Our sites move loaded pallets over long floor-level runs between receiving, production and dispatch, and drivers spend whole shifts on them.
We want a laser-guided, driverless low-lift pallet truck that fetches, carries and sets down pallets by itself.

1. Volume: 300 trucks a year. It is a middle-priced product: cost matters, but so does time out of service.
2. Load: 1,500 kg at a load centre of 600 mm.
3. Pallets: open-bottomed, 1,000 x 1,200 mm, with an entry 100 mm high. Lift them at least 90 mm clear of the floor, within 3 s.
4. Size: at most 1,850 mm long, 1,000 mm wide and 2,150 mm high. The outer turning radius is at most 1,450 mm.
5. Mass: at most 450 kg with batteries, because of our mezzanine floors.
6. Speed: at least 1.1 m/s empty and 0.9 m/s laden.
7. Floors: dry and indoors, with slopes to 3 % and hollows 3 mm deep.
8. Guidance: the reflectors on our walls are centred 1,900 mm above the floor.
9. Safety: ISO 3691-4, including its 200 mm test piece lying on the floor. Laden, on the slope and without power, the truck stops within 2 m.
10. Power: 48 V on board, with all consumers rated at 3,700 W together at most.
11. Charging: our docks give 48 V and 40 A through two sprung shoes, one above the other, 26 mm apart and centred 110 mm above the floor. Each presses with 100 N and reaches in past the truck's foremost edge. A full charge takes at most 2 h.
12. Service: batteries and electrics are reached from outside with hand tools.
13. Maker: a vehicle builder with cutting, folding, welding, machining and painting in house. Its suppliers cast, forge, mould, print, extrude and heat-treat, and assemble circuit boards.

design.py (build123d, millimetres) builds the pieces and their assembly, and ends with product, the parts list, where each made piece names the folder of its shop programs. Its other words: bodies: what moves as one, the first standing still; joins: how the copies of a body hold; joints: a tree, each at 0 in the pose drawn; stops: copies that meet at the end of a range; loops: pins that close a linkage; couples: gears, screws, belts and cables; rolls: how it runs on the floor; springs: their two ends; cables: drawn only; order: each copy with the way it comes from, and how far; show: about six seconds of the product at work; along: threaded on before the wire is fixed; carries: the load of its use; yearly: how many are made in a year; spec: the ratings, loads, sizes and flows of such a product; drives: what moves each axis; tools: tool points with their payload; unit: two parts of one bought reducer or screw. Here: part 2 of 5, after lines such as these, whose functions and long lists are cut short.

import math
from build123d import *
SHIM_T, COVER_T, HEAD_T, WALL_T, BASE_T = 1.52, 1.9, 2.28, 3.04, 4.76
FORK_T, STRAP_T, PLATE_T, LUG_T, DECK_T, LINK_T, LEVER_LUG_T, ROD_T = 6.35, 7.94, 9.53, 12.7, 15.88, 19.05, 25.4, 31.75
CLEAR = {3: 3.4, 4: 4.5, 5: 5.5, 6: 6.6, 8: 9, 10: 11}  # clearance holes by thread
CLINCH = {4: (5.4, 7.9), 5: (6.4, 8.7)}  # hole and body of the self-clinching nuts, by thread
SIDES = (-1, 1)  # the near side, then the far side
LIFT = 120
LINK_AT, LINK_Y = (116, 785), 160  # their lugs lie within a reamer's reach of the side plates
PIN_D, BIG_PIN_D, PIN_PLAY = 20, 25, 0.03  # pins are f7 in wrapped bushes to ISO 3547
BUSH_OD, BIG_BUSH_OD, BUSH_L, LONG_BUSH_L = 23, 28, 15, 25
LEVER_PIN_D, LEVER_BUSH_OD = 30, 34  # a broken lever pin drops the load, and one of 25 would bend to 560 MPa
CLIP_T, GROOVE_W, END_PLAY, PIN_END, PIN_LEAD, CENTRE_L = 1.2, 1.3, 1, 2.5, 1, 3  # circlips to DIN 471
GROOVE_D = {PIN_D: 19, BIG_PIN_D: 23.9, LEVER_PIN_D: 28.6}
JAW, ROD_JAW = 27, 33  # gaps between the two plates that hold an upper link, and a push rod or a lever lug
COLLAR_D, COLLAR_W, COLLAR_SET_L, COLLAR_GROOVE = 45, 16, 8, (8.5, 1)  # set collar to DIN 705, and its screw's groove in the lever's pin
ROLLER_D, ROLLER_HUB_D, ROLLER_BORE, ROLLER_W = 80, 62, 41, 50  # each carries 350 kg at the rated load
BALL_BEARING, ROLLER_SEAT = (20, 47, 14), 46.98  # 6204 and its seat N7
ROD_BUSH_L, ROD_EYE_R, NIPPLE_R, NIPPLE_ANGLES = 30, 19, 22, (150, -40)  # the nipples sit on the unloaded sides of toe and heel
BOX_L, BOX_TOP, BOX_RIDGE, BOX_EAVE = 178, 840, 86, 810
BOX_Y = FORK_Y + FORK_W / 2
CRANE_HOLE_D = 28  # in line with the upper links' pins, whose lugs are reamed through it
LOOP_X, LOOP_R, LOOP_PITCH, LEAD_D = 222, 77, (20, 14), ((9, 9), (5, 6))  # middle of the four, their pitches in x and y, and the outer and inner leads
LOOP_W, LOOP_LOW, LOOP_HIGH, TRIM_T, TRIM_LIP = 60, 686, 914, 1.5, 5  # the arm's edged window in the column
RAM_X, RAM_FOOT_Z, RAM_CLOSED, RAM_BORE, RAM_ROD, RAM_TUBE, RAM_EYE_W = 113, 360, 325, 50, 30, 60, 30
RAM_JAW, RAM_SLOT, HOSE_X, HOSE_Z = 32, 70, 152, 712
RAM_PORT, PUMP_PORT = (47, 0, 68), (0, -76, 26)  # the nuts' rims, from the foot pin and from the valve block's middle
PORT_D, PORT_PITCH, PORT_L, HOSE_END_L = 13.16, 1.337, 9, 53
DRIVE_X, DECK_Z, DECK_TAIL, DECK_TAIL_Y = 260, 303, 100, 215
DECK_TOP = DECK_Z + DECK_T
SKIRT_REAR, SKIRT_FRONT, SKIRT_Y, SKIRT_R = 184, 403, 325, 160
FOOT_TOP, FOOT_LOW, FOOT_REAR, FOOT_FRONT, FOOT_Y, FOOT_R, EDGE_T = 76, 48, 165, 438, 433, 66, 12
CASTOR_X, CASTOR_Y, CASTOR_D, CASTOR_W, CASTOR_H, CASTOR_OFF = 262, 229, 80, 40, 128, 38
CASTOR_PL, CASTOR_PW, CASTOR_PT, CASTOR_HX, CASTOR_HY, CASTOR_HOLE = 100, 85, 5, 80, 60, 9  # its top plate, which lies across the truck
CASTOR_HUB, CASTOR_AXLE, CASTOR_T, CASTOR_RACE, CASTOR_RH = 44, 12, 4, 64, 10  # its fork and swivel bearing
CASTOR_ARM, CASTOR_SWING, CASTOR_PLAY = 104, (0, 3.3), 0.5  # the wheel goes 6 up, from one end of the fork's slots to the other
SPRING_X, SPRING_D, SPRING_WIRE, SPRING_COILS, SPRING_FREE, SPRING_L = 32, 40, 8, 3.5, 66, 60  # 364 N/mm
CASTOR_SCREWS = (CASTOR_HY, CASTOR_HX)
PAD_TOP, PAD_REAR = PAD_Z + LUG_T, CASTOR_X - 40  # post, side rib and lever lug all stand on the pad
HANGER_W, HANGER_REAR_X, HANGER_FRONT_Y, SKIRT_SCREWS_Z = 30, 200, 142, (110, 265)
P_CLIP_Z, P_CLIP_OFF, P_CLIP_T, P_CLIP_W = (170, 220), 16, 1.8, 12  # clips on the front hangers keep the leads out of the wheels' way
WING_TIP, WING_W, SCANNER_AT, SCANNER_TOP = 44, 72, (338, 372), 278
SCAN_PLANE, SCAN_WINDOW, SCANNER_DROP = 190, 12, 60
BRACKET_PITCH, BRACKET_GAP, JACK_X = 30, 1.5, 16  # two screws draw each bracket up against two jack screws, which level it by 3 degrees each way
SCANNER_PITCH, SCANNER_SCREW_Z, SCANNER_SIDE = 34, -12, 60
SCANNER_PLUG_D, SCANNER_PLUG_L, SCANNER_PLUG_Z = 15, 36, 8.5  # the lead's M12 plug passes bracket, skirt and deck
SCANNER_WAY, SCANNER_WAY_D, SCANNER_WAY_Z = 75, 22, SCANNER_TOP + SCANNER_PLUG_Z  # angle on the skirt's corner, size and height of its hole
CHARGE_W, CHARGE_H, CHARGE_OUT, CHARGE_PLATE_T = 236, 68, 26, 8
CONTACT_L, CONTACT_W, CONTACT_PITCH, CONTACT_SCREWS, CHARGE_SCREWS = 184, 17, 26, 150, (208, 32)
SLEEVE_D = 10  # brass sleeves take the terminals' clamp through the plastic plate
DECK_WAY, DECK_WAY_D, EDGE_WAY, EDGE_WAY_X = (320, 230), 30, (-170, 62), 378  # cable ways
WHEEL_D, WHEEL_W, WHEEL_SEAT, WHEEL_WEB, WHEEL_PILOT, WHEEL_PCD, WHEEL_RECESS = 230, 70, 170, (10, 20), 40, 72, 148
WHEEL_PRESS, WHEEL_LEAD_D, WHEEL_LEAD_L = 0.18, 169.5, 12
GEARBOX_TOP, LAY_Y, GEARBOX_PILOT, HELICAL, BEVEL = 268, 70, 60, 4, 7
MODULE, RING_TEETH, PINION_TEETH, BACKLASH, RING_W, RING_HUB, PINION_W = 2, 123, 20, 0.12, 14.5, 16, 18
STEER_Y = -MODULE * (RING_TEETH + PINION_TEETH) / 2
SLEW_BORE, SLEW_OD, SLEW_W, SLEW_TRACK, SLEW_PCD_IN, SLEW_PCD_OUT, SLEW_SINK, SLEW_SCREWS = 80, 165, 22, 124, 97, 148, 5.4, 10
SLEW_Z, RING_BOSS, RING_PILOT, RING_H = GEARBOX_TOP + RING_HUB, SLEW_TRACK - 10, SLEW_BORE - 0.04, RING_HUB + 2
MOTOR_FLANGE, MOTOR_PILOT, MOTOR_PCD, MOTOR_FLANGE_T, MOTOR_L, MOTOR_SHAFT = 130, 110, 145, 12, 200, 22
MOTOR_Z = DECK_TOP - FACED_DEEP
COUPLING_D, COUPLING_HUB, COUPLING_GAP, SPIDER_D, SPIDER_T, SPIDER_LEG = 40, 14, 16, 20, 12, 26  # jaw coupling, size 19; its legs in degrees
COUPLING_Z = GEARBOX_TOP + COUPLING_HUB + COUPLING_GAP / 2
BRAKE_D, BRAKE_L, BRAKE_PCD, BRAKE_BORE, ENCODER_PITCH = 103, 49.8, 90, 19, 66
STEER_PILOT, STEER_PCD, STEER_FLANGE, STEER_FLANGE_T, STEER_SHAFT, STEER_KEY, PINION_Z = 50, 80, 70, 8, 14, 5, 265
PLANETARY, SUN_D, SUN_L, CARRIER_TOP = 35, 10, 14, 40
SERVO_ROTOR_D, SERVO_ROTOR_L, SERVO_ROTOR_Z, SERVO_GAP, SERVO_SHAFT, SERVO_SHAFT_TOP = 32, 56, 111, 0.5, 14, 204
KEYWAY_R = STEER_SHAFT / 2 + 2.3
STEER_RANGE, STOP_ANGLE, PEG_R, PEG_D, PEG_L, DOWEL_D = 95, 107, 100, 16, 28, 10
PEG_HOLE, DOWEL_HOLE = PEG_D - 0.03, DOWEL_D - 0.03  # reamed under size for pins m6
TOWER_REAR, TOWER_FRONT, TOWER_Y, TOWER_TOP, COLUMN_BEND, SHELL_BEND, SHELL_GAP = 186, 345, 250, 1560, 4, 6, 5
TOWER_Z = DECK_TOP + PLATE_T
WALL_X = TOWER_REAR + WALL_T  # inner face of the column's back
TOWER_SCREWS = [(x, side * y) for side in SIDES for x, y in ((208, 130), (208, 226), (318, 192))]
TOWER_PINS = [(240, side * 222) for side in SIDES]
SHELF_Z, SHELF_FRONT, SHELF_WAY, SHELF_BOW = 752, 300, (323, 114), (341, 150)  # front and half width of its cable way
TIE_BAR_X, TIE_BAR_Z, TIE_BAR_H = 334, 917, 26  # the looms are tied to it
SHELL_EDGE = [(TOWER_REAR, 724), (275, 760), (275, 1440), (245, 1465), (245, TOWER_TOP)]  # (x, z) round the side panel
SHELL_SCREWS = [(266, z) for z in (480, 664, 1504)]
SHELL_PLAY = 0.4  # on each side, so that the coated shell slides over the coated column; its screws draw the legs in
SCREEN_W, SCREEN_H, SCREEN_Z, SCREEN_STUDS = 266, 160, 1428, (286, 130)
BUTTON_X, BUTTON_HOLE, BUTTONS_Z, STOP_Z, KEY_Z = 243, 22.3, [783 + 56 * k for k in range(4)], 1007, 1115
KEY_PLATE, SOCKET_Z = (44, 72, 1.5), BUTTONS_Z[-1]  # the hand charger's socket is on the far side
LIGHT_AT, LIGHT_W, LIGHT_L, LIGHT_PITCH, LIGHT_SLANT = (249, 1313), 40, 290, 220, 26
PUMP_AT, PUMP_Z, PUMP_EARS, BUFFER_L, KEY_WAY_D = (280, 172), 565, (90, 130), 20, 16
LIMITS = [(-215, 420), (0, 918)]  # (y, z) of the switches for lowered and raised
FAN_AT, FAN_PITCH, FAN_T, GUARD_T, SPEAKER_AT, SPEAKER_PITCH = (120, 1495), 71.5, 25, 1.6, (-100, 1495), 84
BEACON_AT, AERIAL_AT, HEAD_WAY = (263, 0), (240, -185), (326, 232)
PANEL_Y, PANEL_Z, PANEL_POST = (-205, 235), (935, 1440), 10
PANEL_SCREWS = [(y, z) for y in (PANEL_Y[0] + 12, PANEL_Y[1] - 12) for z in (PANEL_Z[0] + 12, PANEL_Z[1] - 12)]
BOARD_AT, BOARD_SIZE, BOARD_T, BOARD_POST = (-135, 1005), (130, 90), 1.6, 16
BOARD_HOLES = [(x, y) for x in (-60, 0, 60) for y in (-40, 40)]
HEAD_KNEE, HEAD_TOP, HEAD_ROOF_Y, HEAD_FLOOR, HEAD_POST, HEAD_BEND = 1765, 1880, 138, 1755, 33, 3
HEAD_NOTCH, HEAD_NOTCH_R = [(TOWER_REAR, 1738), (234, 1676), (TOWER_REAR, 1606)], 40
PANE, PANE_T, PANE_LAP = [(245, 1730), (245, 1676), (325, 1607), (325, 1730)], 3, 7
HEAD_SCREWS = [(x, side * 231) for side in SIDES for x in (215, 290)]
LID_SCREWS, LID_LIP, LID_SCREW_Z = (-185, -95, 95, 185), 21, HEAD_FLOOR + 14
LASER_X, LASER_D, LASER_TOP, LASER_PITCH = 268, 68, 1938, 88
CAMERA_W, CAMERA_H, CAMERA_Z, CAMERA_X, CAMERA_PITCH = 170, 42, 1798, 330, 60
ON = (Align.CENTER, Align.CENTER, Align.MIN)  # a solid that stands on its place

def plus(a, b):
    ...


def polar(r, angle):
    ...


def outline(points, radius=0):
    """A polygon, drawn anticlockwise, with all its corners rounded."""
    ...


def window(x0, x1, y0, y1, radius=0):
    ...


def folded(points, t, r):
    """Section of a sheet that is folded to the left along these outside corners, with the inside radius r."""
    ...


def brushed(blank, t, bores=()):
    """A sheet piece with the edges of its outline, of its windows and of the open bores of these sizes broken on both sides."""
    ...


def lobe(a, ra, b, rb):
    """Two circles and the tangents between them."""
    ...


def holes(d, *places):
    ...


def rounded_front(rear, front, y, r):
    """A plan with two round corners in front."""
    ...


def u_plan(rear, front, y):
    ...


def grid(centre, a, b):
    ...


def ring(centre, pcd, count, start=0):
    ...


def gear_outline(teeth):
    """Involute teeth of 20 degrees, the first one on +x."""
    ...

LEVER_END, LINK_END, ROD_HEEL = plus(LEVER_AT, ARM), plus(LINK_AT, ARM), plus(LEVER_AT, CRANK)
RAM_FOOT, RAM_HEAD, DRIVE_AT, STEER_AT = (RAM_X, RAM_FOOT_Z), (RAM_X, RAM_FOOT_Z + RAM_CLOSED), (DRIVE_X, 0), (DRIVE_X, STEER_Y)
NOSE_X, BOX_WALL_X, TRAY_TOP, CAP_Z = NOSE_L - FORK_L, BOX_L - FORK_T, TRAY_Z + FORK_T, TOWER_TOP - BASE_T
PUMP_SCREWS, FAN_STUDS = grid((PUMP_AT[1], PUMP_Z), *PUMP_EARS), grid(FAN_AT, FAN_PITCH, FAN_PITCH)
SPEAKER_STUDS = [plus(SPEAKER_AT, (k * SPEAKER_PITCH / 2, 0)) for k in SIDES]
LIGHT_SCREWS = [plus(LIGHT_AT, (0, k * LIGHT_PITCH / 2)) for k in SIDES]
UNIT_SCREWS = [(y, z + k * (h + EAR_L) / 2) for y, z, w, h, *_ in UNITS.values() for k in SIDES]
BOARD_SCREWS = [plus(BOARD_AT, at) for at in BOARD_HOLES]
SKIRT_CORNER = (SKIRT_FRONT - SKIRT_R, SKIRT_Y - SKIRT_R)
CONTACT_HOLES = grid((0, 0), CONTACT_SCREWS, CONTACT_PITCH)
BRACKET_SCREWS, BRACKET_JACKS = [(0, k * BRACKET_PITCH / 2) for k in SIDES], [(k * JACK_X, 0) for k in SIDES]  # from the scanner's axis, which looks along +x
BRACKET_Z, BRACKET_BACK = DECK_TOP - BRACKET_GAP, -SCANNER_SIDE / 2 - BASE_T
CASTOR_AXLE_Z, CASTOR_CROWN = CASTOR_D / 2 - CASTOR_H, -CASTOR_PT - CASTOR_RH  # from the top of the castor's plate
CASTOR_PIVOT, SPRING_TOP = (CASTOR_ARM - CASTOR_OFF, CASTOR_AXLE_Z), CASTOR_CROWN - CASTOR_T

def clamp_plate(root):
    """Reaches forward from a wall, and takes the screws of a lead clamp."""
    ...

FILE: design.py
def make_lever_lug():
    (x, z), front = LEVER_END, CASTOR_X - PLATE_T / 2
    with BuildPart() as lug:
        with BuildSketch(Plane.XZ):
            add(outline([(x - 24, z), (PAD_REAR, PAD_TOP), (front, PAD_TOP), (front, DECK_Z), (SKIRT_REAR + 10, DECK_Z)]))
            add(holes(48, LEVER_END))
            add(holes(BUSH_OD, LEVER_END), mode=Mode.SUBTRACT)
        extrude(amount=LEVER_LUG_T / 2, both=True)
    return lug.part


def castor_seat(t, hole):
    with BuildPart() as plate:
        with BuildSketch():
            RectangleRounded(CASTOR_PW + 5, CASTOR_PL + 8, 10)
            add(holes(hole, *grid((0, 0), *CASTOR_SCREWS)), mode=Mode.SUBTRACT)
        extrude(amount=t)
    return plate.part


def make_castor_pad():
    return castor_seat(LUG_T, 8)


def make_castor_shim():
    return castor_seat(SHIM_T, CLEAR[8])


def make_cylinder_lug():
    with BuildPart() as lug:
        with BuildSketch(Plane.XZ):
            add(outline([(DECK_TAIL + 2, DECK_TOP), (RAM_X + 32, DECK_TOP), plus(RAM_FOOT, polar(24, 20)), plus(RAM_FOOT, polar(24, 195))]))
            add(holes(50, RAM_FOOT))
            add(holes(BIG_PIN_D, RAM_FOOT), mode=Mode.SUBTRACT)
        extrude(amount=LUG_T / 2, both=True)
        with BuildSketch(Plane.YZ.offset(RAM_X)):  # a set screw holds the pin
            add(holes(6, (0, RAM_FOOT_Z)))
        extrude(amount=-26, mode=Mode.SUBTRACT)
    return lug.part


def make_hanger():
    with BuildPart() as hanger:
        with BuildSketch(Plane.YZ):
            add(window(-HANGER_W / 2, HANGER_W / 2, FOOT_TOP, DECK_Z))
            add(holes(6, *[(0, z) for z in SKIRT_SCREWS_Z]), mode=Mode.SUBTRACT)
            add(holes(5, *[(0, z) for z in P_CLIP_Z]), mode=Mode.SUBTRACT)
        extrude(amount=-PLATE_T)
    return hanger.part


def foot_plate_blank():
    with BuildPart() as plate:
        with BuildSketch():
            add(rounded_front(FOOT_REAR, FOOT_FRONT, FOOT_Y, FOOT_R))
            add(window(0, BOX_L + 6, -BOX_Y - 18, BOX_Y + 18, 5), mode=Mode.SUBTRACT)  # round the fork frame
            add(window(0, CASTOR_X + 70, -CASTOR_Y - 50, CASTOR_Y + 50), mode=Mode.SUBTRACT)  # and round the wheels
            add(holes(280, DRIVE_AT), mode=Mode.SUBTRACT)
            add(holes(184, *[(CASTOR_X, side * CASTOR_Y) for side in SIDES]), mode=Mode.SUBTRACT)
            add(holes(16, (EDGE_WAY_X, EDGE_WAY[0])), mode=Mode.SUBTRACT)  # for the safety edge's lead
        extrude(amount=-BASE_T)
    return plate.part


def make_foot_plate():
    return brushed(foot_plate_blank(), BASE_T)


def bumper_rim_blank():
    with BuildPart() as rim:
        with BuildSketch(Plane.XY.offset(FOOT_LOW)):
            add(folded(u_plan(FOOT_REAR, FOOT_FRONT, FOOT_Y), WALL_T, FOOT_R - WALL_T))
        extrude(amount=FOOT_TOP - BASE_T - FOOT_LOW, dir=(0, 0, 1))
        with BuildSketch(Plane.YZ.offset(FOOT_FRONT)):  # for the safety edge's lead
            add(holes(10, EDGE_WAY))
        extrude(amount=-WALL_T, mode=Mode.SUBTRACT)
    return rim.part


def make_bumper_rim():
    return brushed(bumper_rim_blank(), WALL_T)


def skirt_blank():
    with BuildPart() as skirt:
        with BuildSketch(Plane.XY.offset(FOOT_TOP + 0.5)):
            add(folded(u_plan(SKIRT_REAR, SKIRT_FRONT, SKIRT_Y), WALL_T, SKIRT_R - WALL_T))
        extrude(amount=DECK_TOP - FOOT_TOP - 1, dir=(0, 0, 1))
        with BuildSketch(Plane.XZ):
            add(holes(CLEAR[6], *[(HANGER_REAR_X, z) for z in SKIRT_SCREWS_Z]))
        extrude(amount=SKIRT_Y, both=True, mode=Mode.SUBTRACT)
        with BuildSketch(Plane.YZ.offset(SKIRT_FRONT)):
            add(holes(CLEAR[6], *[(side * HANGER_FRONT_Y, z) for side in SIDES for z in SKIRT_SCREWS_Z]))
            add(window(-CHARGE_W / 2 - 1, CHARGE_W / 2 + 1, FOOT_LOW, FOOT_TOP + CHARGE_H + 1, 2))  # it slides off over the charge box, whose leads stay
        extrude(amount=-WALL_T, mode=Mode.SUBTRACT)
        for side in SIDES:  # the scanners' leads are unplugged and pushed in through these before the skirt comes off
            with Locations(Plane((SKIRT_CORNER[0], side * SKIRT_CORNER[1], SCANNER_WAY_Z), z_dir=(*polar(1, side * SCANNER_WAY), 0))):
                Cylinder(SCANNER_WAY_D / 2, SKIRT_R + 5, align=ON, mode=Mode.SUBTRACT)
    return skirt.part


def make_skirt():
    return brushed(skirt_blank(), WALL_T)


def make_charge_box():
    """A tray, face up, that is welded on the foot plate by its side; its rim lies in the skirt's notch."""
    w, h, t, r = CHARGE_W / 2, CHARGE_H / 2, HEAD_T, 2
    with BuildPart() as box:
        with BuildSketch(Plane.XZ):
            add(folded([(w, -WALL_T), (w, CHARGE_OUT), (-w, CHARGE_OUT), (-w, -WALL_T)], t, r))
        extrude(amount=h - t - r - 1, both=True)
        with BuildSketch(Plane.YZ):
            add(folded([(h, -WALL_T), (h, CHARGE_OUT), (-h, CHARGE_OUT), (-h, -WALL_T)], t, r))
        extrude(amount=w - t - r - 1, both=True)
        with BuildSketch(Plane.XY.offset(CHARGE_OUT)):
            RectangleRounded(CONTACT_SCREWS + 36, CONTACT_PITCH + 18, 5)  # room for the terminals
            add(holes(CLINCH[4][0], *grid((0, 0), *CHARGE_SCREWS)))
        extrude(amount=-t, mode=Mode.SUBTRACT)
    return box.part


def make_charge_plate():
    with BuildPart() as plate:
        with BuildSketch():
            RectangleRounded(CHARGE_W - 2, CHARGE_H - 4, 4)
            add(holes(SLEEVE_D + 0.4, *CONTACT_HOLES), mode=Mode.SUBTRACT)
            add(holes(CLEAR[4], *grid((0, 0), *CHARGE_SCREWS)), mode=Mode.SUBTRACT)
        extrude(amount=CHARGE_PLATE_T)
    return plate.part


def make_charge_contact():
    with BuildPart() as bar:
        with BuildSketch():
            RectangleRounded(CONTACT_L, CONTACT_W, 4)
            add(holes(6, *[(k * CONTACT_SCREWS / 2, 0) for k in SIDES]), mode=Mode.SUBTRACT)
        extrude(amount=STRAP_T)
    return bar.part


def make_scanner_bracket():
    """Hangs under the wing; the origin is on the scanner's axis."""
    screws, way = SCANNER_TOP + SCANNER_SCREW_Z - BRACKET_Z, SCANNER_WAY_Z - BRACKET_Z
    with BuildPart() as bracket:
        with BuildSketch(Plane.XZ):
            add(folded([(JACK_X + 6, 0), (BRACKET_BACK, 0), (BRACKET_BACK, screws - SCANNER_DROP - 8)], BASE_T, 5))
        extrude(amount=25, both=True)
        with BuildSketch():
            add(holes(5, *BRACKET_SCREWS))
        extrude(amount=-BASE_T, mode=Mode.SUBTRACT)
        with BuildSketch(Plane.YZ.offset(BRACKET_BACK)):  # slots for the scanner's screws and for its plug
            with Locations(*[(k * SCANNER_PITCH / 2, screws - SCANNER_DROP / 2) for k in SIDES]):
                SlotCenterToCenter(SCANNER_DROP, CLEAR[4], rotation=90)
            with Locations((0, way - SCANNER_DROP / 2)):
                SlotCenterToCenter(SCANNER_DROP, SCANNER_PLUG_D + 2, rotation=90)
        extrude(amount=BASE_T, mode=Mode.SUBTRACT)
    return bracket.part


# ---------------------------------------------------------------- Drive and steering
def make_wheel_hub():
    """Along z; the band is pressed on, and the web seats on the gearbox's flange."""
    r, w, (near, far) = (WHEEL_SEAT + WHEEL_PRESS) / 2, WHEEL_W / 2, WHEEL_WEB
    with BuildPart() as hub:
        Cylinder(WHEEL_LEAD_D / 2, WHEEL_W)  # leads the band on
        with Locations((0, 0, WHEEL_LEAD_L / 2)):
            Cylinder(r, WHEEL_W - WHEEL_LEAD_L)
        ends = hub.edges().group_by(Axis.Z)
        chamfer(ends[0] + ends[-1], 1)
        with BuildSketch(Plane.XZ):
            add(window(0, WHEEL_RECESS / 2, -w, near))
            add(window(0, WHEEL_RECESS / 2, far, w))
        revolve(axis=Axis.Z, mode=Mode.SUBTRACT)
        Cylinder(WHEEL_PILOT / 2, WHEEL_W, mode=Mode.SUBTRACT)
        with PolarLocations(WHEEL_PCD / 2, 5):
            Cylinder(CLEAR[10] / 2, WHEEL_W, mode=Mode.SUBTRACT)
    return hub.part


def make_ring_gear():
    with BuildPart() as gear:
        extrude(gear_outline(RING_TEETH), amount=RING_W, dir=(0, 0, 1))
        Cylinder(RING_BOSS / 2, RING_HUB, align=ON)  # bears on the inner ring alone
        Cylinder(RING_PILOT / 2, RING_H, align=ON)  # pilot
        with BuildSketch():
            Circle(GEARBOX_PILOT / 2)
            add(holes(CLEAR[5], *ring((0, 0), SLEW_PCD_IN, SLEW_SCREWS)))
            add(holes(PEG_HOLE, (PEG_R, 0)))
        extrude(amount=RING_H, mode=Mode.SUBTRACT)
    return gear.part


def make_pinion():
    with BuildPart() as pinion:
        extrude(gear_outline(PINION_TEETH), amount=PINION_W, dir=(0, 0, 1))
        with BuildSketch():
            Circle(STEER_SHAFT / 2)
            add(window(0, KEYWAY_R, -STEER_KEY / 2, STEER_KEY / 2))  # keyway to DIN 6885
        extrude(amount=PINION_W, mode=Mode.SUBTRACT)
    return pinion.part


# ---------------------------------------------------------------- Tower
def scanner_place(side, z):
    return Location((SCANNER_AT[0], side * SCANNER_AT[1], z), (0, 0, side * 45))


def wing_plate_blank():
    with BuildPart() as plate:
        with BuildSketch():
            add(rounded_front(BOX_L + 4, SKIRT_FRONT, SKIRT_Y, SKIRT_R))
            for side in SIDES:  # the roofs of the corner scanners
                with Locations(scanner_place(side, 0)):
                    add(window(-130, WING_TIP, -WING_W / 2, WING_W / 2, 20))
                    add(holes(CLEAR[5], *BRACKET_SCREWS), mode=Mode.SUBTRACT)
                    add(holes(6, *BRACKET_JACKS), mode=Mode.SUBTRACT)
            with Locations(DRIVE_AT):  # round the motors
                RectangleRounded(MOTOR_FLANGE + 6, MOTOR_FLANGE + 6, 8, mode=Mode.SUBTRACT)
                add(window(-38, 38, STEER_Y - 38, PEG_R + 16, 8), mode=Mode.SUBTRACT)
            add(holes(DOWEL_D + 0.3, TOWER_PINS[0]), mode=Mode.SUBTRACT)  # a hole and a slot for the dowels
            with Locations(TOWER_PINS[1]):
                SlotOverall(DOWEL_D + 4, DOWEL_D + 0.3, rotation=90, mode=Mode.SUBTRACT)
            add(holes(DECK_WAY_D, *[(DECK_WAY[0], side * DECK_WAY[1]) for side in SIDES]), mode=Mode.SUBTRACT)
            add(holes(CLEAR[10], *TOWER_SCREWS), mode=Mode.SUBTRACT)
        extrude(amount=PLATE_T)
    return plate.part


def make_wing_plate():
    return brushed(wing_plate_blank(), PLATE_T)


def column_blank():
    front = TOWER_FRONT - SHELL_BEND - 1
    with BuildPart() as column:
        with BuildSketch(Plane.XY.offset(TOWER_Z)):
            add(folded([(front, TOWER_Y), (TOWER_REAR, TOWER_Y), (TOWER_REAR, -TOWER_Y), (front, -TOWER_Y)], WALL_T, COLUMN_BEND))
        extrude(amount=CAP_Z - TOWER_Z, dir=(0, 0, 1))
        with BuildSketch(Plane.XZ):  # both sides: shell, light bars, stop buttons, and top button or socket
            add(holes(CLINCH[5][0], *SHELL_SCREWS))
            add(holes(CLEAR[4], *LIGHT_SCREWS))
            add(holes(10, LIGHT_AT))
            add(holes(BUTTON_HOLE, (BUTTON_X, STOP_Z), (BUTTON_X, SOCKET_Z)))
            add(holes(CRANE_HOLE_D, LINK_END))  # the lugs are reamed through it, and the shell covers it
        extrude(amount=TOWER_Y, both=True, mode=Mode.SUBTRACT)
        with BuildSketch(Plane.XZ):  # near side: buttons and key switch
            add(holes(BUTTON_HOLE, *[(BUTTON_X, z) for z in (*BUTTONS_Z[:-1], KEY_Z)]))
        extrude(amount=TOWER_Y, mode=Mode.SUBTRACT)
        with BuildSketch(Plane.YZ.offset(TOWER_REAR)):  # the back
            for side in SIDES:
                add(window(side * LINK_Y - JAW / 2, side * LINK_Y + JAW / 2, LINK_AT[1], LINK_AT[1] + LIFT + 2, 4))
            add(window(-LOOP_R - LOOP_W / 2, -LOOP_R + LOOP_W / 2, LOOP_LOW, LOOP_HIGH, 12))
            add(holes(30, (0, HOSE_Z)))
            add(holes(12, *LIMITS))
            add(holes(CLEAR[6], *PUMP_SCREWS))
            add(holes(7.1, *PANEL_SCREWS))
            add(holes(4, *FAN_STUDS, *SPEAKER_STUDS))
            with Locations(FAN_AT, SPEAKER_AT, (-170, 600), (-170, 690)):  # air and sound
                with GridLocations(0, 10, 1, 6):
                    SlotOverall(58, 5)
        extrude(amount=WALL_T, mode=Mode.SUBTRACT)
    return column.part


def make_column():
    return brushed(column_blank(), WALL_T)


def make_shelf():
    y = TOWER_Y - WALL_T - 0.2
    with BuildPart() as shelf:
        with BuildSketch() as plan:
            add(window(WALL_X, SHELF_FRONT, -y, y))
            chamfer(plan.vertices().group_by(Axis.X)[0], 8)
            add(window(SHELF_FRONT - 20, SHELF_BOW[0], -SHELF_BOW[1], SHELF_BOW[1], 15))  # ties both halves in front of the leads
            add(window(WALL_X - 20, SHELF_WAY[0], -SHELF_WAY[1], SHELF_WAY[1], 15), mode=Mode.SUBTRACT)  # cable way
        extrude(amount=FORK_T)
    return shelf.part


def make_loop_bracket():
    return clamp_plate(WALL_X)


def make_tie_bar():
    y = TOWER_Y - WALL_T
    with BuildPart() as bar:
        with BuildSketch(Plane.YZ):
            Rectangle(2 * y, TIE_BAR_H)
            with GridLocations(28, 0, 17, 1):  # for cable ties
                SlotOverall(10, 5, rotation=90, mode=Mode.SUBTRACT)
        extrude(amount=WALL_T)
    return bar.part


def make_tower_lug():
    (x, z), low = LINK_END, SHELF_Z + FORK_T
    with BuildPart() as lug:
        with BuildSketch(Plane.XZ):
            add(outline([(WALL_X, low), (SHELF_FRONT - 8, low), plus(LINK_END, polar(21, -15)), plus(LINK_END, polar(21, 115)), (WALL_X, z - 30)]))
            add(holes(44, LINK_END))
            add(holes(PIN_D, LINK_END), mode=Mode.SUBTRACT)
        extrude(amount=LUG_T / 2, both=True)
    return lug.part


def column_cap_blank():
    with BuildPart() as cap:
        with BuildSketch():
            add(window(TOWER_REAR, TOWER_FRONT - 0.3, -TOWER_Y, TOWER_Y, SHELL_BEND + 1))
            add(holes(CLEAR[6], *HEAD_SCREWS), mode=Mode.SUBTRACT)
            add(holes(12, BEACON_AT, AERIAL_AT), mode=Mode.SUBTRACT)
            add(holes(22, HEAD_WAY), mode=Mode.SUBTRACT)
        extrude(amount=BASE_T)
    return cap.part


def make_column_cap():
    return brushed(column_cap_blank(), BASE_T)


def front_shell_blank():
    x, y, low = TOWER_FRONT + COVER_T, TOWER_Y + SHELL_PLAY + COVER_T, TOWER_Z + SHELL_GAP
    with BuildPart() as shell:
        with BuildSketch(Plane.XY.offset(low)):
            add(folded(u_plan(TOWER_REAR, x, y), COVER_T, SHELL_BEND))
        extrude(amount=TOWER_TOP - low, dir=(0, 0, 1))
        with BuildSketch(Plane.XZ) as panel:  # leaves the column's side panel bare
            add(outline([*SHELL_EDGE, (TOWER_REAR, TOWER_TOP)]))
            fillet(panel.vertices().group_by(Axis.X)[-1], 15)
            add(holes(CLEAR[5], *SHELL_SCREWS))
        extrude(amount=y, both=True, mode=Mode.SUBTRACT)
        with BuildSketch(Plane.YZ.offset(TOWER_FRONT)):
            with Locations((0, SCREEN_Z)):
                RectangleRounded(SCREEN_W + 1, SCREEN_H + 1, 3)
            add(holes(4, *grid((0, SCREEN_Z), *SCREEN_STUDS)))  # clinch studs
        extrude(amount=COVER_T, mode=Mode.SUBTRACT)
    return shell.part


def make_front_shell():
    return brushed(front_shell_blank(), COVER_T)


def make_electrical_plate():
    with BuildPart() as plate:
        with BuildSketch(Plane.YZ):
            add(window(*PANEL_Y, *PANEL_Z, 6))
            add(holes(CLEAR[5], *PANEL_SCREWS), mode=Mode.SUBTRACT)
            add(holes(4, *UNIT_SCREWS), mode=Mode.SUBTRACT)
            add(holes(4.2, *BOARD_SCREWS), mode=Mode.SUBTRACT)
        extrude(amount=FORK_T)
    return plate.part


def make_io_board():
    with BuildPart() as board:
        with BuildSketch():
            Rectangle(*BOARD_SIZE)
            add(holes(3.2, *BOARD_HOLES), mode=Mode.SUBTRACT)
        extrude(amount=BOARD_T)
    return board.part


# ---------------------------------------------------------------- Head
def head_profile(low):
    half = [(TOWER_Y, low), (TOWER_Y, HEAD_KNEE), (HEAD_ROOF_Y, HEAD_TOP)]
    return half + [(-y, z) for y, z in half[::-1]]


def hood_blank():
    with BuildPart() as hood:
        with BuildSketch(Plane.YZ.offset(TOWER_REAR)):
            add(folded(head_profile(TOWER_TOP), HEAD_T, HEAD_BEND))
        extrude(amount=TOWER_FRONT - HEAD_T - TOWER_REAR, dir=(1, 0, 0))
        with BuildSketch(Plane.XZ) as side:
            add(outline(HEAD_NOTCH))
            fillet(side.vertices().sort_by(Axis.X)[-1], HEAD_NOTCH_R)
            add(outline(PANE, 5))
        extrude(amount=TOWER_Y, both=True, mode=Mode.SUBTRACT)
        with BuildSketch(Plane.XY.offset(HEAD_TOP)):
            add(holes(LASER_D + 2, (LASER_X, 0)))
            add(holes(CLEAR[4], *grid((LASER_X, 0), LASER_PITCH, LASER_PITCH)))
        extrude(amount=-HEAD_T, mode=Mode.SUBTRACT)
    return hood.part


def make_hood():
    return brushed(hood_blank(), HEAD_T)


def head_face_blank():
    with BuildPart() as face:
        with BuildSketch(Plane.YZ) as front:
            add(outline(head_profile(TOWER_TOP)))
            fillet(front.vertices().filter_by(lambda v: v.Y > HEAD_FLOOR), HEAD_BEND + HEAD_T)
            add(window(HEAD_POST - TOWER_Y, TOWER_Y - HEAD_POST, TOWER_TOP - 30, HEAD_FLOOR - 2, 12), mode=Mode.SUBTRACT)
            with Locations((0, CAMERA_Z)):
                RectangleRounded(CAMERA_W + 2, CAMERA_H + 2, 8, mode=Mode.SUBTRACT)
        extrude(amount=HEAD_T)
    return face.part


def make_head_face():
    return brushed(head_face_blank(), HEAD_T)


def head_floor_blank():
    y, t = TOWER_Y - HEAD_T, HEAD_T
    with BuildPart() as floor:
        with BuildSketch(Plane.XZ):
            add(folded([(TOWER_REAR, HEAD_FLOOR + LID_LIP), (TOWER_REAR, HEAD_FLOOR), (TOWER_FRONT - t, HEAD_FLOOR)], t, HEAD_BEND))
        extrude(amount=y, both=True)
        with BuildSketch(Plane.XY.offset(HEAD_FLOOR)):  # two lips are left for the lid; the laser goes in between them
            for y0, y1 in ((-y - 1, -205), (-75, 75), (205, y + 1)):
                add(window(TOWER_REAR, TOWER_REAR + t + HEAD_BEND + 2, y0, y1))
            add(holes(CLEAR[4], *[(CAMERA_X - 6, k * CAMERA_PITCH / 2) for k in SIDES]))
            add(holes(22, HEAD_WAY))
        extrude(amount=LID_LIP, mode=Mode.SUBTRACT)
        with BuildSketch(Plane.YZ.offset(TOWER_REAR)):
            add(holes(CLINCH[4][0], *[(y, LID_SCREW_Z) for y in LID_SCREWS]))
        extrude(amount=t, mode=Mode.SUBTRACT)
    return floor.part


def make_head_floor():
    return brushed(head_floor_blank(), HEAD_T)


def head_lid_blank():
    with BuildPart() as lid:
        with BuildSketch(Plane.YZ):
            add(outline(head_profile(HEAD_FLOOR - 2), 5))
            add(holes(CLEAR[4], *[(y, LID_SCREW_Z) for y in LID_SCREWS]), mode=Mode.SUBTRACT)
        extrude(amount=-HEAD_T)
    return lid.part


def make_head_lid():
    return brushed(head_lid_blank(), HEAD_T)

def make_head_foot():
    y = HEAD_SCREWS[-1][1]
    with BuildPart() as foot:
        with BuildSketch():
            add(window(TOWER_REAR + 8, HEAD_WAY[0] - 16, y - TOWER_Y + HEAD_T, TOWER_Y - HEAD_T - y, 2))
            add(holes(6, *[(x, 0) for x, _ in HEAD_SCREWS[:2]]), mode=Mode.SUBTRACT)
        extrude(amount=STRAP_T)
    return foot.part


def make_pane():
    with BuildPart() as pane:
        with BuildSketch(Plane.XZ):
            add(outline(PANE))
            offset(amount=PANE_LAP)
        extrude(amount=PANE_T / 2, both=True)
    return pane.part


# ---------------------------------------------------------------- Bought parts: fasteners, bushes and bearings
def drum(d, z0, z1, at=(0, 0)):
    with BuildPart() as solid:
        with Locations((*at, z0)):
            Cylinder(d / 2, z1 - z0, align=ON)
    return solid.part


def block(x0, x1, y0, y1, z0, z1, radius=0):
    with BuildPart() as solid:
        with BuildSketch(Plane.XY.offset(z0)):
            add(window(x0, x1, y0, y1, radius))
        extrude(amount=z1 - z0)
    return solid.part


def make_cap_screw(d, length):
    """ISO 4762"""
    head, key = {3: (5.5, 2.5), 4: (7, 3), 5: (8.5, 4), 6: (10, 5), 8: (13, 6), 10: (16, 8)}[d]
    with BuildPart() as screw:
        Cylinder(head / 2, d, align=ON)
        chamfer(screw.edges().sort_by(Axis.Z)[-1], d / 10)
        add(drum(d, -length, 0))
        with BuildSketch(Plane.XY.offset(d)):
            RegularPolygon(key / 2, 6, major_radius=False)
        extrude(amount=-0.55 * d, mode=Mode.SUBTRACT)
    return screw.part


def make_button_screw(d, length):
    """ISO 7380"""
    head, high, key = {3: (5.7, 1.65, 2), 4: (7.6, 2.2, 2.5), 5: (9.5, 2.75, 3), 6: (10.5, 3.3, 4)}[d]
    with BuildPart() as screw:
        with BuildSketch(Plane.XZ):
            with BuildLine():
                Polyline((0.6 * key, high), (0, high), (0, -length), (d / 2, -length), (d / 2, 0), (head / 2, 0), (head / 2, 0.15 * high))
                RadiusArc((head / 2, 0.15 * high), (0.6 * key, high), -0.6 * head)
            make_face()
        revolve(axis=Axis.Z)
        with BuildSketch(Plane.XY.offset(high)):
            RegularPolygon(key / 2, 6, major_radius=False)
        extrude(amount=-0.6 * high, mode=Mode.SUBTRACT)
    return screw.part


def make_bolt(d, length, flats, high):
    """ISO 4017"""
    with BuildPart() as bolt:
        with BuildSketch():
            RegularPolygon(flats / 2, 6, major_radius=False)
        extrude(amount=high)
        add(drum(d, -length, 0))
    return bolt.part


def make_set_screw(d, length):
    """ISO 4026"""
    with BuildPart() as screw:
        add(drum(d, -length, 0))
        chamfer(screw.edges().sort_by(Axis.Z)[0], d / 10)
        with BuildSketch():
            RegularPolygon(d / 4, 6, major_radius=False)
        extrude(amount=-0.39 * length, mode=Mode.SUBTRACT)
    return screw.part


def make_nut(d, flats, high):
    with BuildPart() as nut:
        with BuildSketch():
            RegularPolygon(flats / 2, 6, major_radius=False)
            Circle(d / 2, mode=Mode.SUBTRACT)
        extrude(amount=high)
    return nut.part


def make_locking_nut():
    """ISO 10511 M4"""
    with BuildPart() as nut:
        add(make_nut(4, 7, 3.2))
        add(drum(6.6, 3.2, 5))
        add(drum(4, 0, 5), mode=Mode.SUBTRACT)
    return nut.part


def make_clinch_nut(d):
    shank, body = CLINCH[d]
    with BuildPart() as nut:
        add(drum(body, 0, 2))
        add(drum(shank, -0.9, 0))
        add(drum(d, -0.9, 2), mode=Mode.SUBTRACT)
    return nut.part


def make_sleeve(bore, outside, length):
    """Washers, shim rings, clinch standoffs and the rings of a ball bearing."""
    with BuildPart() as sleeve:
        Cylinder(outside / 2, length, align=ON)
        Cylinder(bore / 2, length, align=ON, mode=Mode.SUBTRACT)
    return sleeve.part


def make_bush(bore, outside, length):
    """ISO 3547"""
    with BuildPart() as bush:
        Cylinder(outside / 2, length, align=ON)
        chamfer(bush.edges().filter_by(GeomType.CIRCLE), 1, math.tan(math.radians(20)), reference=bush.faces().filter_by(GeomType.CYLINDER)[0])
        Cylinder(bore / 2, 3 * length, mode=Mode.SUBTRACT)
        chamfer(bush.edges().filter_by(GeomType.CIRCLE).filter_by(lambda e: abs(e.radius - bore / 2) < 0.01), 0.3)
        with Locations((0, -outside / 2, 0)):
            Box(0.1 + 0.008 * outside, outside, 3 * length, mode=Mode.SUBTRACT)  # the joint
    return bush.part


def make_rod_bush():
    """ISO 3547, with its grease hole on +x"""
    with BuildPart() as bush:
        add(make_bush(BIG_PIN_D, BIG_BUSH_OD, ROD_BUSH_L))
        with BuildSketch(Plane.YZ):
            add(holes(4, (0, ROD_BUSH_L / 2)))
        extrude(amount=BIG_BUSH_OD, mode=Mode.SUBTRACT)
    return bush.part


def make_grease_nipple():
    """DIN 71412 A, M6"""
    with BuildPart() as nipple:
        with BuildSketch():
            RegularPolygon(3.5, 6, major_radius=False)
        extrude(amount=3)
        with BuildSketch(Plane.XZ):
            add(outline([(0, -5.5), (2.4, -5.5), (3, -4.9), (3, 3), (2.45, 4.4), (2.45, 5.8), (3.25, 6.8), (3.25, 7.9), (1.6, 10.5), (0, 10.5)]))
        revolve(axis=Axis.Z)
        add(drum(2.5, -5.5, 3), mode=Mode.SUBTRACT)
    return nipple.part


def make_set_collar():
    """DIN 705 A, with its M8 hole on +x"""
    with BuildPart() as collar:
        Cylinder(COLLAR_D / 2, COLLAR_W)
        Cylinder(LEVER_PIN_D / 2, COLLAR_W, mode=Mode.SUBTRACT)
        chamfer(collar.edges().filter_by(GeomType.CIRCLE), 0.5)
        with BuildSketch(Plane.YZ):
            Circle(4)
        extrude(amount=COLLAR_D, mode=Mode.SUBTRACT)
    return collar.part


def make_dowel(d, length):
    with BuildPart() as dowel:
        Cylinder(d / 2, length, align=ON)
        chamfer(dowel.edges().filter_by(GeomType.CIRCLE), d / 10)
    return dowel.part


def make_circlip(d, t=CLIP_T):
    """DIN 471"""
    inner, (lug, back, gap) = GROOVE_D[d] / 2, {PIN_D: (4, 2.6, 3.6), BIG_PIN_D: (4.4, 3, 4.2), LEVER_PIN_D: (5, 3.5, 5)}[d]
    across, top = gap / 2 + 2, (Align.CENTER, Align.MAX)
    with BuildPart() as clip:
        with BuildSketch() as flat:
            with Locations((0, 0.2 * back)):
                Circle(inner + 0.8 * back)
            with Locations(*[(k * across, -0.6 * inner) for k in SIDES]):
                Rectangle(4, inner + lug, align=top)
            Circle(inner + lug, mode=Mode.INTERSECT)
            Circle(inner, mode=Mode.SUBTRACT)
            Rectangle(gap, inner + 2 * lug, align=top, mode=Mode.SUBTRACT)
            fillet(flat.vertices(), 0.15 * back)
            add(holes(2, *[(k * across, -math.sqrt((inner + lug - 2) ** 2 - across**2)) for k in SIDES]), mode=Mode.SUBTRACT)  # for the pliers
        extrude(amount=t)
    return clip.part


def slewing_ring(inner):
    p, h, c = SLEW_TRACK / 2 + (-0.1 if inner else 0.1), 6, SLEW_W / 2
    edge = (SLEW_BORE if inner else SLEW_OD) / 2
    with BuildPart() as race:
        with BuildSketch(Plane.XZ):
            add(outline([(edge, 0), (p, 0), (p, c - h), (p + h, c), (p, c + h), (p, SLEW_W), (edge, SLEW_W)]))
        revolve(axis=Axis.Z)
        with Locations(Plane.XY.offset(SLEW_W) if inner else Plane(origin=(0, 0, 0), x_dir=(1, 0, 0), z_dir=(0, 0, -1))):
            with PolarLocations((SLEW_PCD_IN if inner else SLEW_PCD_OUT) / 2, SLEW_SCREWS):
                CounterBoreHole(CLEAR[5] / 2, 4.75, SLEW_SINK)
    return race.part


def make_slewing_outer_ring():
    return slewing_ring(False)


def make_slewing_inner_ring():
    return slewing_ring(True)


# ---------------------------------------------------------------- Bought parts: wheels and drives
def make_castor_plate():
    with BuildPart() as plate:
        with Locations((0, 0, -CASTOR_PT / 2)):
            Box(CASTOR_PL, CASTOR_PW, CASTOR_PT)
        fillet(plate.edges().filter_by(Axis.Z), 2.5 * CASTOR_PT)
        with GridLocations(CASTOR_HX, CASTOR_HY, 2, 2):
            Hole(CASTOR_HOLE / 2)
        with Locations((0, 0, -CASTOR_PT)):  # upper ball race
            Cone(0.36 * CASTOR_RACE, 0.46 * CASTOR_RACE, 0.45 * CASTOR_RH, rotation=(180, 0, 0), align=(Align.CENTER, Align.CENTER, Align.MIN))
        floor = CASTOR_PT + CASTOR_RH + CASTOR_T
        with Locations((0, 0, -floor / 2 - 0.2)):  # king pin, riveted under the fork
            Cylinder(CASTOR_AXLE / 2 + 1, floor + 0.4 - CASTOR_PT)
        with Locations((0, 0, -floor - 0.2)):
            Cone(0.8 * CASTOR_AXLE + 1, 0.6 * CASTOR_AXLE, 0.3 * CASTOR_AXLE, rotation=(180, 0, 0), align=(Align.CENTER, Align.CENTER, Align.MIN))
        Cylinder(0.8 * CASTOR_AXLE, CASTOR_PT, mode=Mode.SUBTRACT)  # the pin's head lies sunk in the plate
    return plate.part


def make_castor_fork():
    """Its crown seats the spring; its legs carry the arm's pivot, and their slots stop the wheel's axle."""
    gap, (x, z) = CASTOR_HUB + 2 * (CASTOR_T + CASTOR_PLAY), CASTOR_PIVOT
    low, high = (z + CASTOR_ARM * math.sin(math.radians(angle)) + k * CASTOR_AXLE / 2 for angle, k in zip(CASTOR_SWING, SIDES))
    with BuildPart() as fork:
        with BuildSketch(Plane.YZ):  # bent sheet: a crown and two legs
            with Locations((0, CASTOR_CROWN - CASTOR_H)):
                RectangleRounded(gap + 2 * CASTOR_T, 2 * CASTOR_H, 2 * CASTOR_T)
                RectangleRounded(gap, 2 * CASTOR_H - 2 * CASTOR_T, CASTOR_T, mode=Mode.SUBTRACT)
        extrude(amount=2 * CASTOR_D, both=True)
        with BuildSketch(Plane.XZ):  # outline from the side
            add(outline([(-CASTOR_OFF - 16, z - 20), (x + 12, z - 12), (x + 12, z + 12), (SPRING_X + 26, CASTOR_CROWN + 8), (-CASTOR_OFF + 2, CASTOR_CROWN + 8), (-CASTOR_OFF - 16, z + 22)], 8))
            add(window(-CASTOR_OFF - CASTOR_AXLE / 2 - 1, -CASTOR_OFF + CASTOR_AXLE / 2 + 1, low, high, 3), mode=Mode.SUBTRACT)
        extrude(amount=CASTOR_D, both=True, mode=Mode.INTERSECT)
        with Locations((0, 0, CASTOR_CROWN)):  # lower ball race
            Cone(CASTOR_RACE / 2, 0.46 * CASTOR_RACE, 0.5 * CASTOR_RH, align=ON)
            Cylinder(CASTOR_AXLE / 2 + 1.1, 3 * CASTOR_RH, mode=Mode.SUBTRACT)
        add(drum(SPRING_D - 2 * SPRING_WIRE - 2, SPRING_TOP - 8, SPRING_TOP, (SPRING_X, 0)))
        add(castor_bolt(x))
    return fork.part


def castor_bolt(x):
    """Through both legs, with a thin head and nut."""
    outer = CASTOR_HUB / 2 + 2 * (CASTOR_T + CASTOR_PLAY)
    with BuildPart() as bolt:
        with BuildSketch(Plane.XZ):
            add(holes(CASTOR_AXLE, (x, CASTOR_AXLE_Z)))
        extrude(amount=outer, both=True)
        for side in SIDES:
            with BuildSketch(Plane((x, side * outer, CASTOR_AXLE_Z), (1, 0, 0), (0, side, 0))):
                RegularPolygon(0.75 * CASTOR_AXLE, 6, major_radius=False)
            extrude(amount=CASTOR_T)
    return bolt.part


def make_castor_arm():
    """Two cheeks, the bridge that seats the spring, and the wheel's axle."""
    (x, z), seat, outer = CASTOR_PIVOT, SPRING_TOP - SPRING_L, CASTOR_HUB / 2 + CASTOR_T
    with BuildPart() as arm:
        with BuildSketch(Plane.XZ):
            add(lobe((-CASTOR_OFF, z), 14, CASTOR_PIVOT, 12))
            add(holes(CASTOR_AXLE + 0.1, CASTOR_PIVOT), mode=Mode.SUBTRACT)
        extrude(amount=outer, both=True)
        add(block(-CASTOR_D, CASTOR_ARM, -CASTOR_HUB / 2, CASTOR_HUB / 2, -CASTOR_H, 0), mode=Mode.SUBTRACT)
        add(block(SPRING_X - SPRING_D / 2 - 2, SPRING_X + SPRING_D / 2 + 2, -outer, outer, seat - 6, seat))
        add(drum(SPRING_D - 2 * SPRING_WIRE - 2, seat, seat + 8, (SPRING_X, 0)))
        add(castor_bolt(-CASTOR_OFF))
    return arm.part


def make_castor_spring():
    return make_sleeve(SPRING_D - 2 * SPRING_WIRE, SPRING_D, SPRING_L)


def make_castor_wheel():
    axle = lambda y: Location((-CASTOR_OFF, y, CASTOR_AXLE_Z), (90, 0, 0))
    with BuildPart() as wheel:
        with Locations(axle(0)):
            Cylinder(CASTOR_D / 2, CASTOR_W)
        fillet(wheel.edges().filter_by(GeomType.CIRCLE), 0.16 * CASTOR_W)
        with Locations(*[axle(side * CASTOR_W / 2) for side in SIDES]):
            Cylinder(0.38 * CASTOR_D, 0.06 * CASTOR_W, mode=Mode.SUBTRACT)  # the rim lies in from the tread
            Cylinder(0.33 * CASTOR_D, 0.6 * CASTOR_W, mode=Mode.SUBTRACT)
        with Locations(axle(0)):
            Cylinder(0.9 * CASTOR_AXLE + 2, CASTOR_HUB - 0.4)
            Cylinder(CASTOR_AXLE / 2 + 0.1, 2 * CASTOR_HUB, mode=Mode.SUBTRACT)
    return wheel.part


def make_roller_hub():
    seat, wide = ROLLER_SEAT, BALL_BEARING[2]
    with BuildPart() as hub:
        Cylinder(ROLLER_HUB_D / 2, ROLLER_W)
        with Locations((0, 0, -ROLLER_W / 2), (0, 0, ROLLER_W / 2)):  # seats N7 for two 6204
            Cylinder(seat / 2, 2 * wide, mode=Mode.SUBTRACT)
        chamfer(hub.edges().filter_by(GeomType.CIRCLE).filter_by(lambda e: e.radius < seat / 2 + 1 and abs(e.center().Z) > ROLLER_W / 2 - 1), 0.5)
        Cylinder(ROLLER_BORE / 2, ROLLER_W, mode=Mode.SUBTRACT)
    return hub.part


def make_roller_tyre():
    with BuildPart() as tyre:
        Cylinder(ROLLER_D / 2, ROLLER_W)
        fillet(tyre.edges().filter_by(GeomType.CIRCLE), 2)
        Cylinder(ROLLER_HUB_D / 2, ROLLER_W, mode=Mode.SUBTRACT)
    return tyre.part


def make_drive_tyre():
    with BuildPart() as tyre:
        Cylinder(WHEEL_D / 2, WHEEL_W)
        fillet(tyre.edges().filter_by(GeomType.CIRCLE), 8)
        Cylinder(WHEEL_SEAT / 2, WHEEL_W, mode=Mode.SUBTRACT)
    return tyre.part


AXLE = Location((0, 0, WHEEL_D / 2), (-90, 0, 0))  # in the gearbox: z along the wheel's axle


def keyed(d, key, z0, z1, play=0):
    """A shaft with its parallel key on +x."""
    wide = key + 2 * play - 0.03
    with BuildPart() as shaft:
        add(drum(d + play, z0, z1))
        add(block(0, d / 2 + 0.4 * key + play, -wide / 2, wide / 2, z0, z1))
    return shaft.part


def make_gearbox_housing():
    """The origin is on the floor under the steering axis."""
    head, face = WHEEL_D + 4, WHEEL_W / 2 + 4
    with BuildPart() as housing:
        with BuildSketch(Plane.XY.offset(head)):  # helical stage
            add(lobe((0, 0), 60, (0, LAY_Y), 60))
        extrude(amount=GEARBOX_TOP - head)
        add(drum(GEARBOX_PILOT - 0.04, GEARBOX_TOP, GEARBOX_TOP + 12))
        add(drum(58, WHEEL_D / 2, head, (0, LAY_Y)))
        add(AXLE * drum(160, face, 100))  # bevel stage
        with BuildSketch(Plane.XY.offset(head + 4)):
            add(lobe((0, 0), 18, (0, LAY_Y), 57))
        extrude(amount=18, mode=Mode.SUBTRACT)
        add(drum(36.1, head + 4, GEARBOX_TOP + 12), mode=Mode.SUBTRACT)
        add(drum(46.1, GEARBOX_TOP - 10.1, GEARBOX_TOP + 0.1), mode=Mode.SUBTRACT)
        add(drum(COUPLING_D + 3, GEARBOX_TOP, GEARBOX_TOP + 12), mode=Mode.SUBTRACT)
        add(drum(25.1, WHEEL_D / 2, head + 4, (0, LAY_Y)), mode=Mode.SUBTRACT)
        for d, y0, y1 in ((148, 47, 90), (45.1, face, 47), (30.1, 90, 97)):
            add(AXLE * drum(d, y0, y1), mode=Mode.SUBTRACT)
        for place in ring((0, 0), SLEW_PCD_IN, SLEW_SCREWS, 90):
            add(drum(5, GEARBOX_TOP - 10, GEARBOX_TOP, place), mode=Mode.SUBTRACT)
    return housing.part


def make_gearbox_input():
    low = WHEEL_D + 8.2
    with BuildPart() as shaft:
        add(drum(2 * LAY_Y / (HELICAL + 1) - 0.2, low, low + 18))  # pinion, at its pitch circle
        add(drum(36, low + 18, GEARBOX_TOP))
        add(drum(46, GEARBOX_TOP - 10, GEARBOX_TOP))  # its sealed bearing
        add(keyed(MOTOR_SHAFT, 6, GEARBOX_TOP, GEARBOX_TOP + COUPLING_HUB))
    return shaft.part


def sectors(count, wide, start, bore):
    """Jaws or legs of the coupling, so many degrees wide."""
    with BuildSketch() as shape:
        for k in range(count):
            add(outline([(0, 0), *[polar(COUPLING_D, start + 360 * k / count + side * wide / 2) for side in SIDES]]))
        Circle(COUPLING_D / 2, mode=Mode.INTERSECT)
        Circle(bore / 2, mode=Mode.SUBTRACT)
    return shape.sketch


def make_coupling_hub():
    """Its three jaws reach up past z = 0, the middle of the coupling."""
    face = -COUPLING_GAP / 2
    with BuildPart() as hub:
        add(drum(COUPLING_D, face - COUPLING_HUB, face))
        chamfer(hub.edges().sort_by(Axis.Z)[0], 0.5)
        with BuildSketch(Plane.XY.offset(face)):
            add(sectors(3, 60 - SPIDER_LEG, 30, MOTOR_SHAFT + 1))
        extrude(amount=(COUPLING_GAP + SPIDER_T) / 2)
        add(keyed(MOTOR_SHAFT, 6, face - COUPLING_HUB, face), mode=Mode.SUBTRACT)
    return hub.part


def make_coupling_spider():
    with BuildPart() as spider:
        with BuildSketch():
            add(sectors(6, SPIDER_LEG, 0, SPIDER_D - 4))
            Circle(SPIDER_D / 2)
            Circle(SPIDER_D / 4, mode=Mode.SUBTRACT)
        extrude(amount=SPIDER_T / 2, both=True)
        with BuildSketch():  # pips on its legs space the hubs
            add(holes(4, *ring((0, 0), (SPIDER_D + COUPLING_D) / 2, 6)))
        extrude(amount=COUPLING_GAP / 2, both=True)
    return spider.part


def make_gearbox_lay_shaft():
    low = WHEEL_D + 8.2
    with BuildPart() as shaft:
        add(drum(2 * LAY_Y * HELICAL / (HELICAL + 1) - 0.2, low, low + 17.6))
        add(drum(25, WHEEL_D / 2 + 72, low))
        with Locations((0, 0, WHEEL_D / 2 + 50)):  # bevel pinion
            Cone(50 / BEVEL, 72 / BEVEL, 22, align=ON)
    return shaft.part


def make_gearbox_output():
    far, crown = WHEEL_WEB[1], lambda r: LAY_Y - r / BEVEL - 0.3
    with BuildPart() as shaft:
        with BuildSketch(Plane.XZ):  # pilot, flange, journal and crown wheel
            add(outline([(0, WHEEL_WEB[0]), (WHEEL_PILOT / 2 - 0.02, WHEEL_WEB[0]), (WHEEL_PILOT / 2 - 0.02, far), (48, far), (48, far + 15), (22.5, far + 15), (22.5, 47.2), (70, 47.2),
                         (70, crown(70)), (50, crown(50)), (50, 56), (15, 56), (15, 96.8), (0, 96.8)]))
        revolve(axis=Axis.Z)
        for place in ring((0, 0), WHEEL_PCD, 5):
            add(drum(10, far, far + 15, place), mode=Mode.SUBTRACT)
    return shaft.part


def make_traction_stator():
    """The origin is in the flange's face."""
    half = MOTOR_FLANGE / 2
    with BuildPart() as motor:
        add(block(-half, half, -half, half, 0, MOTOR_FLANGE_T, 10))
        add(drum(MOTOR_PILOT - 0.04, -4, 0))
        add(drum(116, 0, MOTOR_L))
        with BuildSketch(Plane.XY.offset(30)):  # cooling ribs
            with PolarLocations(58, 24):
                Rectangle(8, 5)
        extrude(amount=MOTOR_L - 50)
        add(block(-28, 28, 50, 90, MOTOR_L - 70, MOTOR_L - 16, 5))  # terminal box and its gland
        add(drum(22, MOTOR_L - 16, MOTOR_L - 2, (-5, 76)))
        add(drum(71, 24, MOTOR_L - 24), mode=Mode.SUBTRACT)
        add(drum(25.1, -4, MOTOR_L), mode=Mode.SUBTRACT)
        for place in ring((0, 0), MOTOR_PCD, 4, 45):
            add(drum(CLEAR[8], 0, MOTOR_FLANGE_T, place), mode=Mode.SUBTRACT)
        for place in ring((0, 0), BRAKE_PCD, 3):
            add(drum(5, MOTOR_L - 14, MOTOR_L, place), mode=Mode.SUBTRACT)
    return motor.part


def make_traction_rotor():
    end = COUPLING_Z + COUPLING_GAP / 2 - MOTOR_Z
    with BuildPart() as rotor:
        add(keyed(MOTOR_SHAFT, 6, end, end + COUPLING_HUB))
        add(drum(25, end + COUPLING_HUB, MOTOR_L + 7))
        add(drum(70, 24.2, MOTOR_L - 24.2))
        add(keyed(BRAKE_BORE, 6, MOTOR_L + 7, MOTOR_L + 28))
        add(drum(10, MOTOR_L + 28, MOTOR_L + BRAKE_L + 18))  # turns the encoder's magnet
    return rotor.part


def make_brake_body():
    with BuildPart() as body:
        Cylinder(BRAKE_D / 2, BRAKE_L, align=ON)
        chamfer(body.edges().sort_by(Axis.Z)[-1], 1)
        add(drum(BRAKE_D, 6.9, 14.1), mode=Mode.SUBTRACT)  # the disc runs between flange and armature
        for place in ring((0, 0), BRAKE_PCD, 3):
            add(drum(9, 0, 20, place))
            add(drum(5.3, 0, BRAKE_L, place), mode=Mode.SUBTRACT)
        add(drum(31, 0, BRAKE_L), mode=Mode.SUBTRACT)
        add(block(-8, 8, -BRAKE_D / 2 - 14, -BRAKE_D / 2 + 3, 26, 40, 2))  # plug
        for place in ring((0, 0), BRAKE_PCD - 10, 2, 30):  # run in by hand, these screws lift the armature so that a dead truck can be pushed
            add(Pos(*place, BRAKE_L + 3) * make_cap_screw(5, 4))
        for k in SIDES:
            add(drum(3, BRAKE_L - 8, BRAKE_L, (0, k * ENCODER_PITCH / 2)), mode=Mode.SUBTRACT)
    return body.part


def make_brake_disc():
    with BuildPart() as disc:
        add(drum(79, 7, 14))
        add(drum(30, 7, 27))
        add(keyed(BRAKE_BORE, 6, 0, 30, 0.02), mode=Mode.SUBTRACT)
    return disc.part


def make_encoder():
    with BuildPart() as encoder:
        with BuildSketch():
            SlotOverall(ENCODER_PITCH + 10, 14, rotation=90)
            add(holes(CLEAR[3], *[(0, k * ENCODER_PITCH / 2) for k in SIDES]), mode=Mode.SUBTRACT)
        extrude(amount=2)
        add(drum(52, 0, 28))
        for k in SIDES:  # plugs for the drive and the safety controller
            add(drum(14, 28, 38, (0, k * 14)))
        add(drum(11, 0, 20), mode=Mode.SUBTRACT)
    return encoder.part


def make_steering_case():
    half = STEER_FLANGE / 2
    with BuildPart() as case:
        add(block(-half, half, -half, half, 0, STEER_FLANGE_T, 6))
        add(drum(STEER_PILOT - 0.04, -26, 0))
        add(drum(60, 0, 88))  # planetary gearbox
        add(block(-30, 30, -30, 30, 88, 190, 22))  # servo motor
        add(drum(54, 190, 218))  # absolute encoder
        for k in SIDES:
            add(drum(16, 218, 230, (k * 12, 0)))  # plugs
        add(drum(12, 218, 230, (0, -18)))  # and that of the encoder's second channel
        add(drum(20.1, -26, CARRIER_TOP), mode=Mode.SUBTRACT)
        add(drum(46, 6, CARRIER_TOP), mode=Mode.SUBTRACT)
        add(drum(SERVO_SHAFT + 0.1, CARRIER_TOP, SERVO_SHAFT_TOP + SERVO_GAP), mode=Mode.SUBTRACT)
        add(drum(SERVO_ROTOR_D + 2 * SERVO_GAP, SERVO_ROTOR_Z - 0.2, SERVO_ROTOR_Z + SERVO_ROTOR_L + 0.2), mode=Mode.SUBTRACT)  # the stator's bore
        for place in ring((0, 0), STEER_PCD, 4, 45):
            add(drum(CLEAR[5], 0, STEER_FLANGE_T, place), mode=Mode.SUBTRACT)
    return case.part


def make_steering_output():
    end, shoulder = PINION_Z + 0.5 - MOTOR_Z, PINION_Z + PINION_W - MOTOR_Z
    with BuildPart() as shaft:
        add(keyed(STEER_SHAFT - 0.02, STEER_KEY, end, shoulder))
        add(drum(20, shoulder, 7))
        add(drum(45, 6.2, CARRIER_TOP - 0.2))
        add(drum(SUN_D + 0.2, CARRIER_TOP - SUN_L - 0.2, CARRIER_TOP), mode=Mode.SUBTRACT)
        add(drum(6, end, end + 17), mode=Mode.SUBTRACT)
    return shaft.part


def make_steering_rotor():
    with BuildPart() as rotor:
        add(drum(SERVO_SHAFT, CARRIER_TOP, SERVO_SHAFT_TOP))  # its top end turns the encoder
        add(drum(SERVO_ROTOR_D, SERVO_ROTOR_Z, SERVO_ROTOR_Z + SERVO_ROTOR_L))  # magnets
        add(drum(SUN_D, CARRIER_TOP - SUN_L, CARRIER_TOP))  # sun pinion, at its pitch circle
    return rotor.part


def cylinder_eye(z, neck):
    with BuildPart() as eye:
        with BuildSketch(Plane.XZ):
            add(window(-20, 20, z, z + neck))
            add(holes(50, (0, z)))
            add(holes(BIG_PIN_D + 0.05, (0, z)), mode=Mode.SUBTRACT)
        extrude(amount=RAM_EYE_W / 2, both=True)
    return eye.part


def make_cylinder_barrel():
    """Upright on its foot pin; the piston's stroke is the lift."""
    top, floor, (port, _, rim) = RAM_CLOSED - 41, 51, RAM_PORT
    with BuildPart() as barrel:
        add(drum(RAM_TUBE, 29, top))
        chamfer(barrel.edges().filter_by(GeomType.CIRCLE), 2)
        add(cylinder_eye(0, 30))
        add(block(20, port + 9, -11, 11, floor - 14, floor + 10, 3))  # hose-burst valve with a G1/4 stud upward
        add(drum(PORT_D, floor + 10, rim + PORT_L, (port, 0)))
        add(block(-36, -20, -7, 7, top - 70, top - 56, 3))  # breather
        add(drum(RAM_BORE, floor, floor + 40 + LIFT), mode=Mode.SUBTRACT)
        add(drum(RAM_ROD + 0.1, floor, top), mode=Mode.SUBTRACT)
    return barrel.part


def make_cylinder_rod():
    with BuildPart() as rod:
        add(drum(RAM_BORE - 0.1, 51, 91))
        add(drum(RAM_ROD, 91, RAM_CLOSED - 27))
        add(cylinder_eye(RAM_CLOSED, -29))
    return rod.part


def make_power_unit():
    """Motor above, valve block in the middle at the origin, gear pump in its tank below."""
    back = WALL_X + BUFFER_L - PUMP_AT[0]
    with BuildPart() as unit:
        add(drum(110, -220, -30))
        add(drum(110, 30, 160))
        ends = unit.edges().sort_by(Axis.Z)
        fillet([ends[0], ends[-1]], 8)
        add(block(back, 52, -50, 50, -30, 30, 4))  # relief, check, lowering and flow control valves
        with BuildSketch(Plane.YZ.offset(back)):
            RectangleRounded(PUMP_EARS[0] + 24, PUMP_EARS[1] + 24, 10)
            add(holes(6, *grid((0, 0), *PUMP_EARS)), mode=Mode.SUBTRACT)
        extrude(amount=8)
        add(block(-11, 11, PUMP_PORT[1] - 11, -45, -2, 20, 3))  # elbow with a G1/4 stud for the hose
        add(drum(PORT_D, 20, PUMP_PORT[2] + PORT_L, PUMP_PORT[:2]))
        add(block(22, 52, -86, -45, -24, 10, 5))  # coil of the lowering valve
        add(block(16, 40, -66, -40, -96, -76, 5))  # filler with its breather cap
        add(drum(22, -76, -58, (29, -60)))
        for y in (-8, 16):  # terminals
            add(drum(14, 160, 172, (38, y)))
    return unit.part


def make_hose_end():
    """Swivel nut and crimped ferrule; the port's stud enters at z = 0."""
    with BuildPart() as end:
        add(make_nut(6, 19, 18))
        add(drum(16, 18, 23))
        add(drum(18, 23, HOSE_END_L))
        add(drum(PORT_D, 0, PORT_L), mode=Mode.SUBTRACT)
        add(drum(6, 0, HOSE_END_L), mode=Mode.SUBTRACT)
    return end.part


def make_rubber_mount():
    with BuildPart() as mount:
        add(drum(20, 0, BUFFER_L))
        add(drum(6, BUFFER_L, BUFFER_L + 8))
        add(drum(6, 0, 8.5), mode=Mode.SUBTRACT)
    return mount.part
